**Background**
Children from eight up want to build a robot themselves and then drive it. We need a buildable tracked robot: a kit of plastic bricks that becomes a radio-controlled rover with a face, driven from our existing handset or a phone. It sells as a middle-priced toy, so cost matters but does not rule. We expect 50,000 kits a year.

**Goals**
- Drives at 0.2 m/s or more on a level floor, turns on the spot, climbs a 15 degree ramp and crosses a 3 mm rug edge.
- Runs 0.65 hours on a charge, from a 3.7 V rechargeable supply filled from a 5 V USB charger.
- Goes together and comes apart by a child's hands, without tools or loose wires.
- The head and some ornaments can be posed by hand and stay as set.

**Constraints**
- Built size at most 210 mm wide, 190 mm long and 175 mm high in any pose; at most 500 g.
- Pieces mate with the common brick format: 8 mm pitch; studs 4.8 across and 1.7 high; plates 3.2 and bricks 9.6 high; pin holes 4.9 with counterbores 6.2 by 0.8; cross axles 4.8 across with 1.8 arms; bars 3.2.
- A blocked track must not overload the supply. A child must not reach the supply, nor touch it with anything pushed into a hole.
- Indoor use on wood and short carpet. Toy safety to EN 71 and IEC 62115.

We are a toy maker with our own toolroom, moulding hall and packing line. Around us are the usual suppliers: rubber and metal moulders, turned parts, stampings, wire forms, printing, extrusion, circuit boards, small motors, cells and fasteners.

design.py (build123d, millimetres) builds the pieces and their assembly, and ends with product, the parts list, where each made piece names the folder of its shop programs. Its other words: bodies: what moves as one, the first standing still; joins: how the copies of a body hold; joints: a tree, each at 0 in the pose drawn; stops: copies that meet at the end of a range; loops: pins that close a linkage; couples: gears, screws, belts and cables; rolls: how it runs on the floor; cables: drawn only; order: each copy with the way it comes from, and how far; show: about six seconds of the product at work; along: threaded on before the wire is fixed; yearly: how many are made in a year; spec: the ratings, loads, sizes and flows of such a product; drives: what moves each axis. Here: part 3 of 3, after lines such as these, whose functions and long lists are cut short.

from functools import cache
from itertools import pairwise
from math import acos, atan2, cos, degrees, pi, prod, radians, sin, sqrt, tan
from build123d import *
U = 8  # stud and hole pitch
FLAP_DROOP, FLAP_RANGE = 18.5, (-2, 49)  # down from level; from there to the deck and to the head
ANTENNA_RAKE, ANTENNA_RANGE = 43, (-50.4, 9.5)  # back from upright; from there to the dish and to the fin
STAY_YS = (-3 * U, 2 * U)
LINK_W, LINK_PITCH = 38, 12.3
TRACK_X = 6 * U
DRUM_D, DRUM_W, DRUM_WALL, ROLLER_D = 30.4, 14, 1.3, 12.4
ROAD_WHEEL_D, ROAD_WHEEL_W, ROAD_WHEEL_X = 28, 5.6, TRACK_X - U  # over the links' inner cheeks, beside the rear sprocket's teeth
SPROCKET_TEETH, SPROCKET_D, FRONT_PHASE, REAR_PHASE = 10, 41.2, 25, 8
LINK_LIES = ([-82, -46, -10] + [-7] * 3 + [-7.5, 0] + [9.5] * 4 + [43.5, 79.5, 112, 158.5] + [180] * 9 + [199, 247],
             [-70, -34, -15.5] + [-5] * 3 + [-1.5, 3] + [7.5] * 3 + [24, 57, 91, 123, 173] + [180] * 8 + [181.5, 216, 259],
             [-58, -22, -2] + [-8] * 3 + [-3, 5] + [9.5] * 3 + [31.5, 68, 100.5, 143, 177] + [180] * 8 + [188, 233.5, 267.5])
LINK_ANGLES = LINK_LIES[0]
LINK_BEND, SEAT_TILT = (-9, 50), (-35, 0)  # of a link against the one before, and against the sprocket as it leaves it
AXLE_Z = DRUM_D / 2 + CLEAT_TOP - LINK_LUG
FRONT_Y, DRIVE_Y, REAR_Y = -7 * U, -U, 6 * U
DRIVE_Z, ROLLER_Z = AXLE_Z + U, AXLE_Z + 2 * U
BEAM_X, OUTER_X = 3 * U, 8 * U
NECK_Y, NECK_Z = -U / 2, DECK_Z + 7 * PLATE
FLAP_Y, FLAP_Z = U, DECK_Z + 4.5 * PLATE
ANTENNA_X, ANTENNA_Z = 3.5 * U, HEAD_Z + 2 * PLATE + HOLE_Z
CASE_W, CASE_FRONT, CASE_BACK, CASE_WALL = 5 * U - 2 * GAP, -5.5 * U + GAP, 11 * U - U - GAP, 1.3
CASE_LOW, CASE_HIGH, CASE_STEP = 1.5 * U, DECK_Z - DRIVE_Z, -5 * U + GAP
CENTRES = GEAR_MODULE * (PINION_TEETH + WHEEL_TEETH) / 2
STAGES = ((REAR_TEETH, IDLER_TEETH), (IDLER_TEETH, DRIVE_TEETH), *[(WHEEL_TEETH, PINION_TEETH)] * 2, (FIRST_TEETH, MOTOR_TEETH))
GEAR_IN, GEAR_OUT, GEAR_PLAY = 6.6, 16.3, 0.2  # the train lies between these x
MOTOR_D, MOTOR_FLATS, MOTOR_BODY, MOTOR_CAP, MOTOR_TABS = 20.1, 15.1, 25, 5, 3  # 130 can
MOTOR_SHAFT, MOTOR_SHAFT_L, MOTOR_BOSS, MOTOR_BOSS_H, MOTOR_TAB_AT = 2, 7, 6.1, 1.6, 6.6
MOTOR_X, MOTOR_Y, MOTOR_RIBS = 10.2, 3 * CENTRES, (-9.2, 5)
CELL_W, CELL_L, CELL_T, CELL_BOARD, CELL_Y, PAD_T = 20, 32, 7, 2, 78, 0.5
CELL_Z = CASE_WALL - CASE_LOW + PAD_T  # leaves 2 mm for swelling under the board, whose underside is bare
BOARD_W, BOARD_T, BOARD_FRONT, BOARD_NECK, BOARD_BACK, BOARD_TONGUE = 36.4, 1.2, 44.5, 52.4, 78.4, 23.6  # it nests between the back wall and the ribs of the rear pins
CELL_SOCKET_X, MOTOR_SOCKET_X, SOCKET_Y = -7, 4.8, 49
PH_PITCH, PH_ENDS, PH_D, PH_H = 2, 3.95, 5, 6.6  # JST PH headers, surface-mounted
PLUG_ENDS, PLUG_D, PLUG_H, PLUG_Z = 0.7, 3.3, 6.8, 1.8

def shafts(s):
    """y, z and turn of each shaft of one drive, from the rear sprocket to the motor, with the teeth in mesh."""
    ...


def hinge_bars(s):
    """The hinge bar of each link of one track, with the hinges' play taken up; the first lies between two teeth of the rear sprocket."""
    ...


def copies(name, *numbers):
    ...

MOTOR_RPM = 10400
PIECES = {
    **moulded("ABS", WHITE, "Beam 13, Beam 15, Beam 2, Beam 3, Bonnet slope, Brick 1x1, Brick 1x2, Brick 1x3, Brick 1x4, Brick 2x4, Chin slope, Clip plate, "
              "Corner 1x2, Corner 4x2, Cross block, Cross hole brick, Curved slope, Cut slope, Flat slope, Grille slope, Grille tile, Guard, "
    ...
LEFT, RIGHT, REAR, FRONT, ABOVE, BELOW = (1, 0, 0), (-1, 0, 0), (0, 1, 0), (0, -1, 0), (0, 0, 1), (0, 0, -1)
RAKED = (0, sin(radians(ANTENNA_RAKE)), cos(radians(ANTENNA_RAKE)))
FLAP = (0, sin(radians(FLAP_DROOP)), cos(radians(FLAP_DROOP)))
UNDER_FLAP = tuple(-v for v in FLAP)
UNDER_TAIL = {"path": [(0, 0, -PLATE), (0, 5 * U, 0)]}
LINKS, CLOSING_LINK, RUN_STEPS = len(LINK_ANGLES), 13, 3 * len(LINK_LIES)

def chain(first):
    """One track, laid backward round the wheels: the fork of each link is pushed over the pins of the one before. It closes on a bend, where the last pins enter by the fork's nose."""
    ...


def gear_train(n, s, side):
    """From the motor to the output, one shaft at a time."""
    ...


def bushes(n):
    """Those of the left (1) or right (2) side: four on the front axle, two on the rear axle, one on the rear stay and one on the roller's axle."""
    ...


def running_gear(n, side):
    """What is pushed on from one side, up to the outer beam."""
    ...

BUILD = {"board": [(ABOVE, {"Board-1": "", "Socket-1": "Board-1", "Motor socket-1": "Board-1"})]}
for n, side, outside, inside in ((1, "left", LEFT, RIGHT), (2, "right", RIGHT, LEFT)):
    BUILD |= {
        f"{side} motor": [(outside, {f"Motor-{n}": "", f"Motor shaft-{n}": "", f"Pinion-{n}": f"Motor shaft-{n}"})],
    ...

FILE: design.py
BUILD |= {
    "head": [
        (ABOVE, {"Neck plate-1": "", "Plate 2x6-1": "Neck plate-1", "Plate 1x6-5": "Plate 2x6-1", "Plate 1x6-6": "Plate 2x6-1", "Plate 2x6-2": "Plate 2x6-1",
                 "Plate 2x6-3": "Plate 2x6-1"}),
        (BELOW, {"Chin slope-1": "Plate 1x6-5", "Chin slope-2": "Plate 2x6-2", "Chin slope-3": "Plate 1x6-5", "Chin slope-4": "Plate 2x6-2",
                 "Plate 2x4-1": "Plate 1x6-6, Plate 2x6-3", "Plate 2x4-2": "Plate 1x6-6, Plate 2x6-3"}),
        (ABOVE, {"Plate 2x4-3": "Plate 2x4-1", "Plate 2x4-4": "Plate 2x4-2", "Side stud brick-1": "Plate 1x6-5", "Side stud brick-2": "Plate 2x6-2",
                 "Side stud brick-3": "Plate 1x6-5", "Side stud brick-4": "Plate 2x6-2", "Plate 1x4-5": "Plate 1x6-5", "Plate 1x4-6": "Plate 1x6-6",
                 "Red holed brick 1x4-1": "Plate 1x6-6, Plate 2x6-2, Plate 2x6-3", "Red holed brick 1x4-2": "Plate 1x6-6, Plate 2x6-2, Plate 2x6-3",
                 "Flat slope-1": "Plate 2x4-3", "Flat slope-2": "Plate 2x4-4", "Brick 2x4-1": "Plate 2x6-2", "Brick 1x4-2": "Plate 2x6-3",
                 "Plate 2x4-5": "Plate 2x4-3, Plate 2x4-4", "Plate 2x4-6": "Plate 2x4-3, Plate 2x4-4"}),
        (BELOW, {"Plate 2x4-7": "Plate 2x4-5, Plate 2x4-6"}),
        (ABOVE, {"Eye brick-1": "Plate 1x4-5", "Eye brick-2": "Plate 1x4-5", "Grey brick 1x2-1": "Plate 1x4-5", "Plate 2x4-8": "Plate 2x4-5, Plate 2x4-6",
                 "Plate 2x4-9": "Plate 2x4-5, Plate 2x4-6", "Plate 1x4-7": "Plate 1x4-6", "Plate 1x4-8": "Brick 1x4-2", "Plate 1x4-9": "Plate 1x4-8",
                 "Plate 1x4-10": "Eye brick-1, Eye brick-2, Grey brick 1x2-1", "Tile 2x4-1": "Plate 2x4-8, Plate 2x4-9", "Tile 2x4-2": "Plate 2x4-8, Plate 2x4-9",
                 "Tile 1x4-4": "Plate 1x4-7", "Low slope-1": "Red holed brick 1x4-1, Flat slope-1", "Low slope-2": "Red holed brick 1x4-2, Flat slope-2",
                 "Corner 1x2-1": "Side stud brick-1, Plate 1x4-10", "Corner 1x2-2": "Side stud brick-3, Plate 1x4-10",
                 "Corner 4x2-1": "Side stud brick-2, Red holed brick 1x4-1, Plate 1x4-9", "Corner 4x2-2": "Side stud brick-4, Red holed brick 1x4-2, Plate 1x4-9",
                 "Plate 1x2-5": "Plate 1x4-10", "Plate 1x2-6": "Plate 1x4-9", "Plate 1x4-11": "Corner 1x2-1, Corner 1x2-2, Plate 1x2-5",
                 "Plate 1x4-12": "Corner 4x2-1, Corner 4x2-2", "Tile 1x4-5": "Corner 4x2-1, Corner 4x2-2", "Tile 2x4-3": "Corner 4x2-1, Corner 4x2-2, Plate 1x2-6"}),
        (FRONT, {"Eye-1": "Eye brick-1", "Eye-2": "Eye brick-2"}),
        (LEFT, {"Plate 2x3-6": "Side stud brick-1, Side stud brick-2", "Grille slope-1": "Plate 2x3-6", "Amber round plate-1": "Plate 2x3-6",
                "Tile 1x1-1": "Plate 2x3-6", "Fin-1": "Plate 2x3-6"}),
        (RIGHT, {"Plate 2x3-7": "Side stud brick-3, Side stud brick-4", "Grille slope-2": "Plate 2x3-7", "Amber round plate-2": "Plate 2x3-7",
                 "Tile 1x1-2": "Plate 2x3-7", "Fin-2": "Plate 2x3-7"}),
    ],
    "left guard": [
        (LEFT, {"Guard-1": "", "Red short slope-3": "Guard-1", "Red curved slope-1": "Guard-1", "Round tile-1": "Guard-1", "Red roof wedge-1": "Guard-1",
                "Corner 1x2-3": "Guard-1, Red roof wedge-1", "Corner 1x2-4": "Guard-1, Red roof wedge-1"}),
    ],
    "right guard": [
        (RIGHT, {"Guard-2": "", "Red short slope-4": "Guard-2", "Red curved slope-2": "Guard-2", "Round tile-2": "Guard-2", "Red roof wedge-2": "Guard-2",
                 "Corner 1x2-5": "Guard-2, Red roof wedge-2", "Corner 1x2-6": "Guard-2, Red roof wedge-2"}),
    ],
    "left flap": [(FLAP, {"Clip plate-1": "", "Blue tile-1": "Clip plate-1"}), (UNDER_FLAP, {"Plate 1x2-3": "Blue tile-1"})],
    "right flap": [(FLAP, {"Clip plate-2": "", "Blue tile-2": "Clip plate-2"}), (UNDER_FLAP, {"Plate 1x2-4": "Blue tile-2"})],
    "robot": [
        (ABOVE, {"Lower shell-1": ""}),
        *gear_train(1, 1, "left"),
        *gear_train(2, -1, "right"),
        (ABOVE, {"Cell pad-1": "Lower shell-1", "Cell-1": "Cell pad-1", "@board": "", "Plug-1": "Socket-1", "Motor plug-1": "Motor socket-1", "Upper shell-1": ""}),
        (BELOW, {"Screw-1": "", "Screw-2": "", "Screw-3": "", "Screw-4": ""}),
        (FRONT, {"Upright-1": ""}),
        (LEFT, {"Nose block-1": "Lower shell-1, Upright-1"}),
        (RIGHT, {"Nose block-2": "Lower shell-1, Upright-1"}),
        (ABOVE, {"Pin-1": "Nose block-1", "Pin-2": "Nose block-1", "Pin-3": "Nose block-2", "Pin-4": "Nose block-2", "Beam 3-1": "Pin-1, Pin-2",
                 "Beam 3-2": "Pin-3, Pin-4"}),
        (FRONT, {"Cross block-1": "Lower shell-1", "Plate 1x3-1": "Cross block-1", "Round plate-1": "Plate 1x3-1", "Round plate-2": "Plate 1x3-1"}),
        (LEFT, running_gear(1, "left")),
        (RIGHT, running_gear(2, "right")),
        *chain(1),
        *chain(LINKS + 1),
        (ABOVE, {"Low brick-1": "Upper shell-1", "Low brick-2": "Upper shell-1", "Low brick-3": "Upper shell-1", "Low brick-4": "Upper shell-1",
                 "Low brick-5": "Upper shell-1", "Low brick-6": "Upper shell-1", "Low brick-7": "Upper shell-1", "Plate 1x6-1": "Upper shell-1",
                 "Plate 1x6-2": "Upper shell-1", "Plate 1x6-3": "Plate 1x6-1", "Plate 1x6-4": "Plate 1x6-2", "Cut slope-1": "Plate 1x6-3",
                 "Cut slope-2": "Plate 1x6-4", "Bonnet slope-1": "Low brick-1", "Plate 2x3-1": "Plate 1x6-3", "Plate 2x3-2": "Plate 1x6-3",
                 "Plate 2x3-3": "Plate 1x6-4", "Plate 2x3-4": "Plate 1x6-4", "Plate 1x3-2": "Low brick-2, Low brick-3, Low brick-4",
                 "Plate 1x3-3": "Low brick-2, Low brick-3, Low brick-4", "Plate 1x3-4": "Low brick-2, Low brick-3, Low brick-4", "Plate 1x3-5": "Plate 1x3-2",
                 "Plate 1x3-6": "Plate 1x3-3", "Plate 1x3-7": "Plate 1x3-4", "Jumper 1x3-1": "Low brick-5, Low brick-6, Low brick-7",
                 "Jumper 1x3-2": "Low brick-5, Low brick-6, Low brick-7", "Jumper 1x3-3": "Low brick-5, Low brick-6, Low brick-7",
                 "Jumper 1x3-4": "Plate 2x3-1, Plate 2x3-2", "Jumper 1x3-5": "Plate 2x3-3, Plate 2x3-4", "Plate 1x3-8": "Plate 2x3-2", "Plate 1x3-9": "Plate 2x3-4",
                 "Red grille tile-1": "Plate 2x3-1", "Red grille tile-2": "Plate 2x3-3", "Brick 1x2-1": "Jumper 1x3-3", "Brick 1x2-2": "Jumper 1x3-1",
                 "Neck brick-1": "Jumper 1x3-2", "Red long slope-1": "Plate 1x3-7", "Red long slope-2": "Plate 1x3-5", "Handle plate-1": "Jumper 1x3-4",
                 "Handle plate-2": "Jumper 1x3-5", "Left wing-1": "Plate 1x3-8", "Right wing-1": "Plate 1x3-9", "Curved slope-1": "Brick 1x2-1, Handle plate-1",
                 "Curved slope-2": "Brick 1x2-2, Handle plate-2", "Brick 1x3-1": "Upper shell-1", "Brick 1x3-2": "Upper shell-1", "Brick 1x3-3": "Upper shell-1",
                 "Brick 1x3-4": "Upper shell-1", "Brick 1x3-5": "Upper shell-1", "Tile 1x4-1": "Upper shell-1", "Tile 1x4-2": "Upper shell-1",
                 "Side panel-1": "Brick 1x3-1, Brick 1x3-2, Brick 1x3-3, Brick 1x3-4, Brick 1x3-5",
                 "Side panel-2": "Brick 1x3-1, Brick 1x3-2, Brick 1x3-3, Brick 1x3-4, Brick 1x3-5",
                 "Brick 1x4-1": "Brick 1x3-2, Brick 1x3-3, Brick 1x3-4, Brick 1x3-5", "Plate 1x4-1": "Brick 1x4-1", "Plate 1x4-2": "Plate 1x4-1",
                 "Tile 1x4-3": "Plate 1x4-2", "Plate 1x3-10": "Upper shell-1", "Plate 1x3-11": "Upper shell-1", "Plate 1x3-12": "Upper shell-1",
                 "Tail slope-1": "Plate 1x3-10", "Tail slope-2": "Plate 1x3-11"}),
        (UNDER_TAIL, {"Plate 1x2-1": "Plate 1x3-10", "Plate 1x2-2": "Plate 1x3-11"}),
        (ABOVE, {"Plate 2x3-5": "Plate 1x3-10, Plate 1x3-11, Plate 1x3-12", "Jumper 1x2-1": "Plate 2x3-5", "Jumper 1x2-2": "Plate 2x3-5",
                 "Jumper 1x2-3": "Plate 2x3-5", "Plate 2x10-1": "Jumper 1x2-1, Jumper 1x2-2, Jumper 1x2-3", "Brick 1x1-1": "Plate 2x10-1",
                 "Brick 1x1-2": "Plate 2x10-1", "Cross hole brick-1": "Plate 2x10-1", "Cross hole brick-2": "Plate 2x10-1", "Grille tile-1": "Plate 2x10-1",
                 "Grille tile-2": "Plate 2x10-1", "Plate 1x4-3": "Plate 2x10-1", "Plate 1x4-4": "Plate 2x10-1", "Side stud brick-5": "Plate 1x4-3",
                 "Side stud brick-6": "Plate 1x4-3", "Side stud brick-7": "Plate 1x4-4", "Side stud brick-8": "Plate 1x4-4",
                 "Red short slope-1": "Brick 1x1-1, Cross hole brick-1", "Red short slope-2": "Brick 1x1-2, Cross hole brick-2",
                 "Tile 1x8-1": "Side stud brick-5, Side stud brick-6, Side stud brick-7, Side stud brick-8"}),
        (REAR, {"Round plate-3": "Side stud brick-6", "Round plate-4": "Side stud brick-5", "Round plate-5": "Round plate-4", "Red dish-1": "Round plate-5",
                "Round plate-6": "Side stud brick-8", "Round plate-7": "Side stud brick-7", "Round plate-8": "Round plate-7", "Red dish-2": "Round plate-8"}),
        (FLAP, {"@left flap": "", "@right flap": ""}),
        (ABOVE, {"Neck pin-1": "", "Neck gear-1": "Neck pin-1", "Neck dish-1": "Neck pin-1", "@head": ""}),
        (LEFT, {"@left guard": "", "Axle pin-1": "", "Holder-1": "Axle pin-1"}),
        (RIGHT, {"@right guard": "", "Axle pin-2": "", "Holder-2": "Axle pin-2"}),
        (RAKED, {"Antenna-1": "Holder-1", "Antenna-2": "Holder-2"}),
    ],
}
# What grips when a group is put on.
CLOSING_JOINS = [("Beam 15-1", "Pin-9"), ("Beam 15-2", "Pin-10"), ("Clip plate-1", "Handle plate-1"), ("Clip plate-2", "Handle plate-2"), ("Neck plate-1", "Neck pin-1"),
                 ("Guard-1", "Stay-1"), ("Guard-1", "Stay-2"), ("Guard-2", "Stay-3"), ("Guard-2", "Stay-4")]


def placings(rows):
    return [(way, name, grips.split(", ") if grips else []) for way, row in rows for name, grips in row.items()]


def steps(rows):
    moves = [{"put": [name], **(way if isinstance(way, dict) else {"from": way, "travel": 6 * U})} for way, name, _ in placings(rows)]
    return [{"put": moves[0]["put"]}, *moves[1:]]


def members(*groups):
    return [name for group in groups for _, name, _ in placings(BUILD[group])]


def join(a, b):
    """Links, clips and barbed pins snap in; studs, pegs, axles and bushes are pushed home by hand, and can be pulled off again."""
    kinds = {a.rpartition("-")[0], b.rpartition("-")[0]}
    if kinds & {"Pin", "Track link"} or kinds in ({"Stay", "Beam 15"}, {"Clip plate", "Handle plate"}):
        return [a, b, "snap"]
    # The cell's pad is adhesive tape, and a plug holds by the friction lock of its header
    return [a, b, "glue" if "Cell pad" in kinds else "solder" if "Board" in kinds else "press"]


def hinge(name, at, axis=LEFT, on="frame", **more):
    return {"name": name, "type": "hinge", "on": on, "moves": name, "at": at, "axis": axis, **more}


def lead(points):
    """A stranded lead of 0.2 mm2 in the module, through (x, y, z, direction)."""
    return {"d": 1.0, "through": [["frame", [x, DRIVE_Y + y, DRIVE_Z + z], way] for x, y, z, way in points]}


# The rear sprocket pulls the track round, and the track turns the front sprocket and the roller.
# Each link hinges on the one before, and the last closes the loop.
# Head, antennas and flaps are set by hand; the stops of antennas and flaps are those with the head straight ahead
BODIES, JOINTS, LOOPS, COUPLES, DRIVES, STOPS, CABLES = {"frame": ["Lower shell-1"]}, [], [], [], [], [], []
BODIES["head"] = ["Neck pin-1", "Neck gear-1", "Neck dish-1", *members("head")]
JOINTS.append(hinge("head", (0, NECK_Y, NECK_Z), ABOVE, holds_by=["Neck pin-1", "Neck brick-1"]))

for n, s, side in ((1, 1, "left"), (2, -1, "right")):
    # Each shaft of the drive: its body, its gear, and what else turns with it.
    train = [(f"{side} track", f"Rear gear-{n}", f"Stop axle-{n}", f"Sprocket-{2 * n}", *bushes(n)[4:6]), (f"{side} idler gear", f"Idler gear-{n}"),
             (f"{side} output", f"Drive gear-{n}", f"Axle 3-{n}", f"Output gear-{n}"), (f"{side} second gear", f"Second gear-{n}"),
             (f"{side} first gear", f"First gear-{n}"), (f"{side} rotor", f"Pinion-{n}", f"Motor shaft-{n}")]
    meshes = [("Rear gear", "Idler gear"), ("Idler gear", "Drive gear"), ("Output gear", "Second gear"), ("Second gear", "First gear"), ("First gear", "Pinion")]
    BODIES |= {body: pieces for body, *pieces in train}
    BODIES[f"{side} front sprocket"] = [f"Front axle-{n}", f"Sprocket-{2 * n - 1}", *bushes(n)[:4]]
    BODIES[f"{side} roller"] = [f"Roller axle-{n}", f"Roller-{n}", bushes(n)[7]]
    BODIES[f"{side} road wheel"] = [f"Road wheel-{n}"]
    BODIES[f"{side} antenna"] = [f"Axle pin-{n}", f"Holder-{n}", f"Antenna-{n}"]
    JOINTS += [hinge(body, (s * (BEAM_X + U if k < 2 else GEAR_OUT), y, z)) for k, ((body, *_), (y, z, _)) in enumerate(zip(train, shafts(s)))]
    JOINTS += [hinge(f"{side} front sprocket", (s * TRACK_X, FRONT_Y, AXLE_Z)), hinge(f"{side} roller", (s * OUTER_X, DRIVE_Y, ROLLER_Z))]
    JOINTS.append(hinge(f"{side} road wheel", (s * ROAD_WHEEL_X, STAY_YS[1], AXLE_Z)))
    links, bars = [f"{side} link {k + 1}" for k in range(LINKS)], hinge_bars(s)
    bends = [SEAT_TILT, *[[limit - (after - before) for limit in LINK_BEND] for before, after in pairwise(LINK_ANGLES)]]
    BODIES |= {body: copies("Track link", (n - 1) * LINKS + k + 1) for k, body in enumerate(links)}
    JOINTS += [hinge(body, bar, on=before, range=bend, limp=True) for body, bar, before, bend in zip(links, bars, [f"{side} track", *links], bends)]
    LOOPS.append({"between": [links[-1], links[0]], "at": bars[0], "axis": LEFT})
    JOINTS.append(hinge(f"{side} antenna", (s * ANTENNA_X, NECK_Y, ANTENNA_Z), on="head", range=ANTENNA_RANGE, holds_by=[f"Axle pin-{n}", f"Red holed brick 1x4-{n}"]))
    BODIES[f"{side} flap"] = members(f"{side} flap")
    JOINTS.append(hinge(f"{side} flap", (2 * s * U, FLAP_Y, FLAP_Z), range=FLAP_RANGE, holds_by=[f"Clip plate-{n}", f"Handle plate-{n}"]))
    STOPS += [{"joint": f"{side} flap", "at": at, "between": [f"Blue tile-{n}", other]} for at, other in zip(FLAP_RANGE, (f"Tile 1x4-{n}", f"Plate 2x4-{n + 2}"))]
    STOPS += [{"joint": f"{side} antenna", "at": at, "between": [f"Antenna-{n}", f"{other}-{n}"]} for at, other in zip(ANTENNA_RANGE, ("Red dish", "Fin"))]
    COUPLES += [{"follows": fast[0], "drive": slow[0], "ratio": -many / few, "between": [f"{small}-{n}", f"{large}-{n}"]}
                for slow, fast, (many, few), (large, small) in zip(train, train[1:], STAGES, meshes)]
    # 68.7 : 1 at 52 %: the motor's 0.6 mN m at best efficiency and 1.6 mN m at the current limit; 151 rpm, 0.31 m/s.
    # With the running loss of the track, a spot turn takes 0.020 N m and a 20 degree slope 0.019.
    DRIVES.append({"joint": f"{side} track", "by": [f"Motor-{n}", f"Motor shaft-{n}"], "rated": 0.021, "peak": 0.057,
                   "speed": round(MOTOR_RPM * 6 / prod(many / few for many, few in STAGES)), "brake": False})

# Supply: the protected cell (3.7 V, 0.4 Ah, 2 A peak) feeds the board through J2, a resettable fuse and a transistor that the slide switch turns on.
# The micro-USB socket (5 V) charges it at 0.28 A. A regulator gives the radio controller 3.0 V, 20 mA.
# Each motor hangs on a bridge of four transistors through J3, the left one on poles 3 and 4: 3.7 V, 0.3 A running. The switch cuts both.
# Each high side has its own driver and pull-up, so that it follows the controller and not the motor's leads.
# Both bridges return through the shunt R5, and the controller's comparator chops them at 20 kHz and 1.65 A (1.85 A at worst) in starts, stalls and reversals:
# cell and plugs stay under their 2 A, and each motor keeps 0.7 A.
TAB_X, OVER, PLUG_TOP = MOTOR_BODY - MOTOR_X + MOTOR_TABS - 0.4, CASE_HIGH - CASE_WALL - 0.65, PLUG_Z + PLUG_H
for pole, colour in ((1, "red rubber"), (-1, "black rubber")):
    tab_z, lane = pole * MOTOR_TAB_AT, 2 * CENTRES - 1 + 0.6 * pole
    y, middle = SOCKET_Y, pole * PH_PITCH / 2
    cell_x, left_x, right_x = CELL_SOCKET_X + middle, MOTOR_SOCKET_X - PH_PITCH + middle, MOTOR_SOCKET_X + PH_PITCH + middle
    routes = [(cell_x, [(cell_x, CELL_Y - CELL_L, CELL_Z + CELL_T / 2, (0, -1, 1)), (cell_x, y - 6, -BOARD_T, ABOVE), (cell_x, y - 6, PLUG_TOP, ABOVE)]),
              (left_x, [(-TAB_X, 1 - MOTOR_Y, tab_z, REAR), (-TAB_X, -26, 3 + 3.6 * pole, REAR), (-13, -lane, 6 + 2 * pole, LEFT), (-6, -lane, 8 + 1.5 * pole, LEFT), (middle, -17, 10 + pole, REAR), (middle, 6, 10 + pole, REAR), (left_x, 24, OVER, REAR)]),
              (right_x, [(TAB_X, MOTOR_Y - 1, tab_z, FRONT), (TAB_X, 26, 3 + 3.6 * pole, FRONT), (13, lane, 6.5 + 2 * pole, RIGHT), (right_x, 26, OVER - 0.5, REAR), (right_x, MOTOR_Y, OVER, REAR)])]
    CABLES += [{**lead([*points, (x, y - 3, OVER, REAR), (x, y, PLUG_TOP, BELOW)]), "finish": colour} for x, points in routes]


def run(step):
    """Both tracks have run on by so many thirds of a pitch."""
    passed, third = divmod(step, len(LINK_LIES))
    lies = LINK_LIES[third][passed:] + [lie + 360 for lie in LINK_LIES[third][:passed]]
    turn = 360 / SPROCKET_TEETH * step / len(LINK_LIES)
    swings = [turn, *[lie - drawn for lie, drawn in zip(lies, LINK_ANGLES)]]
    joints = {"track": turn, "roller": turn * SPROCKET_TEETH * LINK_PITCH / pi / ROLLER_D,
              **{f"link {k + 1}": after - before for k, (before, after) in enumerate(pairwise(swings))}}
    return {"move": {f"{side} {name}": value for side in ("left", "right") for name, value in joints.items()}, "seconds": 0.15, "steady": True}


product = {
    "name": "Tracked brick rover",
    "yearly": 50000,
    "pieces": PIECES,
    "bodies": BODIES,
    "joins": [join(name, other) for rows in BUILD.values() for _, name, grips in placings(rows) for other in grips if not name.startswith("@")]
             + [join(*pair) for pair in CLOSING_JOINS],
    "joints": JOINTS,
    "loops": LOOPS,
    "stops": STOPS,
    "couples": COUPLES,
    "drives": DRIVES,
    # The sprockets roll on the tracks' lower runs, which lie on the floor, and it steers by their difference in speed
    "rolls": {"along": FRONT, "driven_by": "left track",
              "wheels": [[f"{side} {end}", f"Sprocket-{2 * k + j + 1}"] for k, side in enumerate(("left", "right")) for j, end in enumerate(("front sprocket", "track"))]},
    "cables": CABLES,
    "order": [{"group": group, "steps": steps(rows)} for group, rows in BUILD.items() if group != "robot"] + steps(BUILD["robot"]),
    "show": [*map(run, range(1, RUN_STEPS + 1)),
             {"move": {"head": 50}, "seconds": 0.8},
             {"move": {"head": -50}, "seconds": 1},
             {"move": {"head": 0, "left antenna": -32, "right antenna": -32, "left flap": 28, "right flap": 28}, "seconds": 1},
             *map(run, reversed(range(RUN_STEPS))),
             {"move": {"left antenna": 0, "right antenna": 0, "left flap": 0, "right flap": 0}, "seconds": 0.8}],
    "spec": {"size": [182, 156, 154], "grams": 360, "volts": 3.7, "run_hours": 0.65},
}
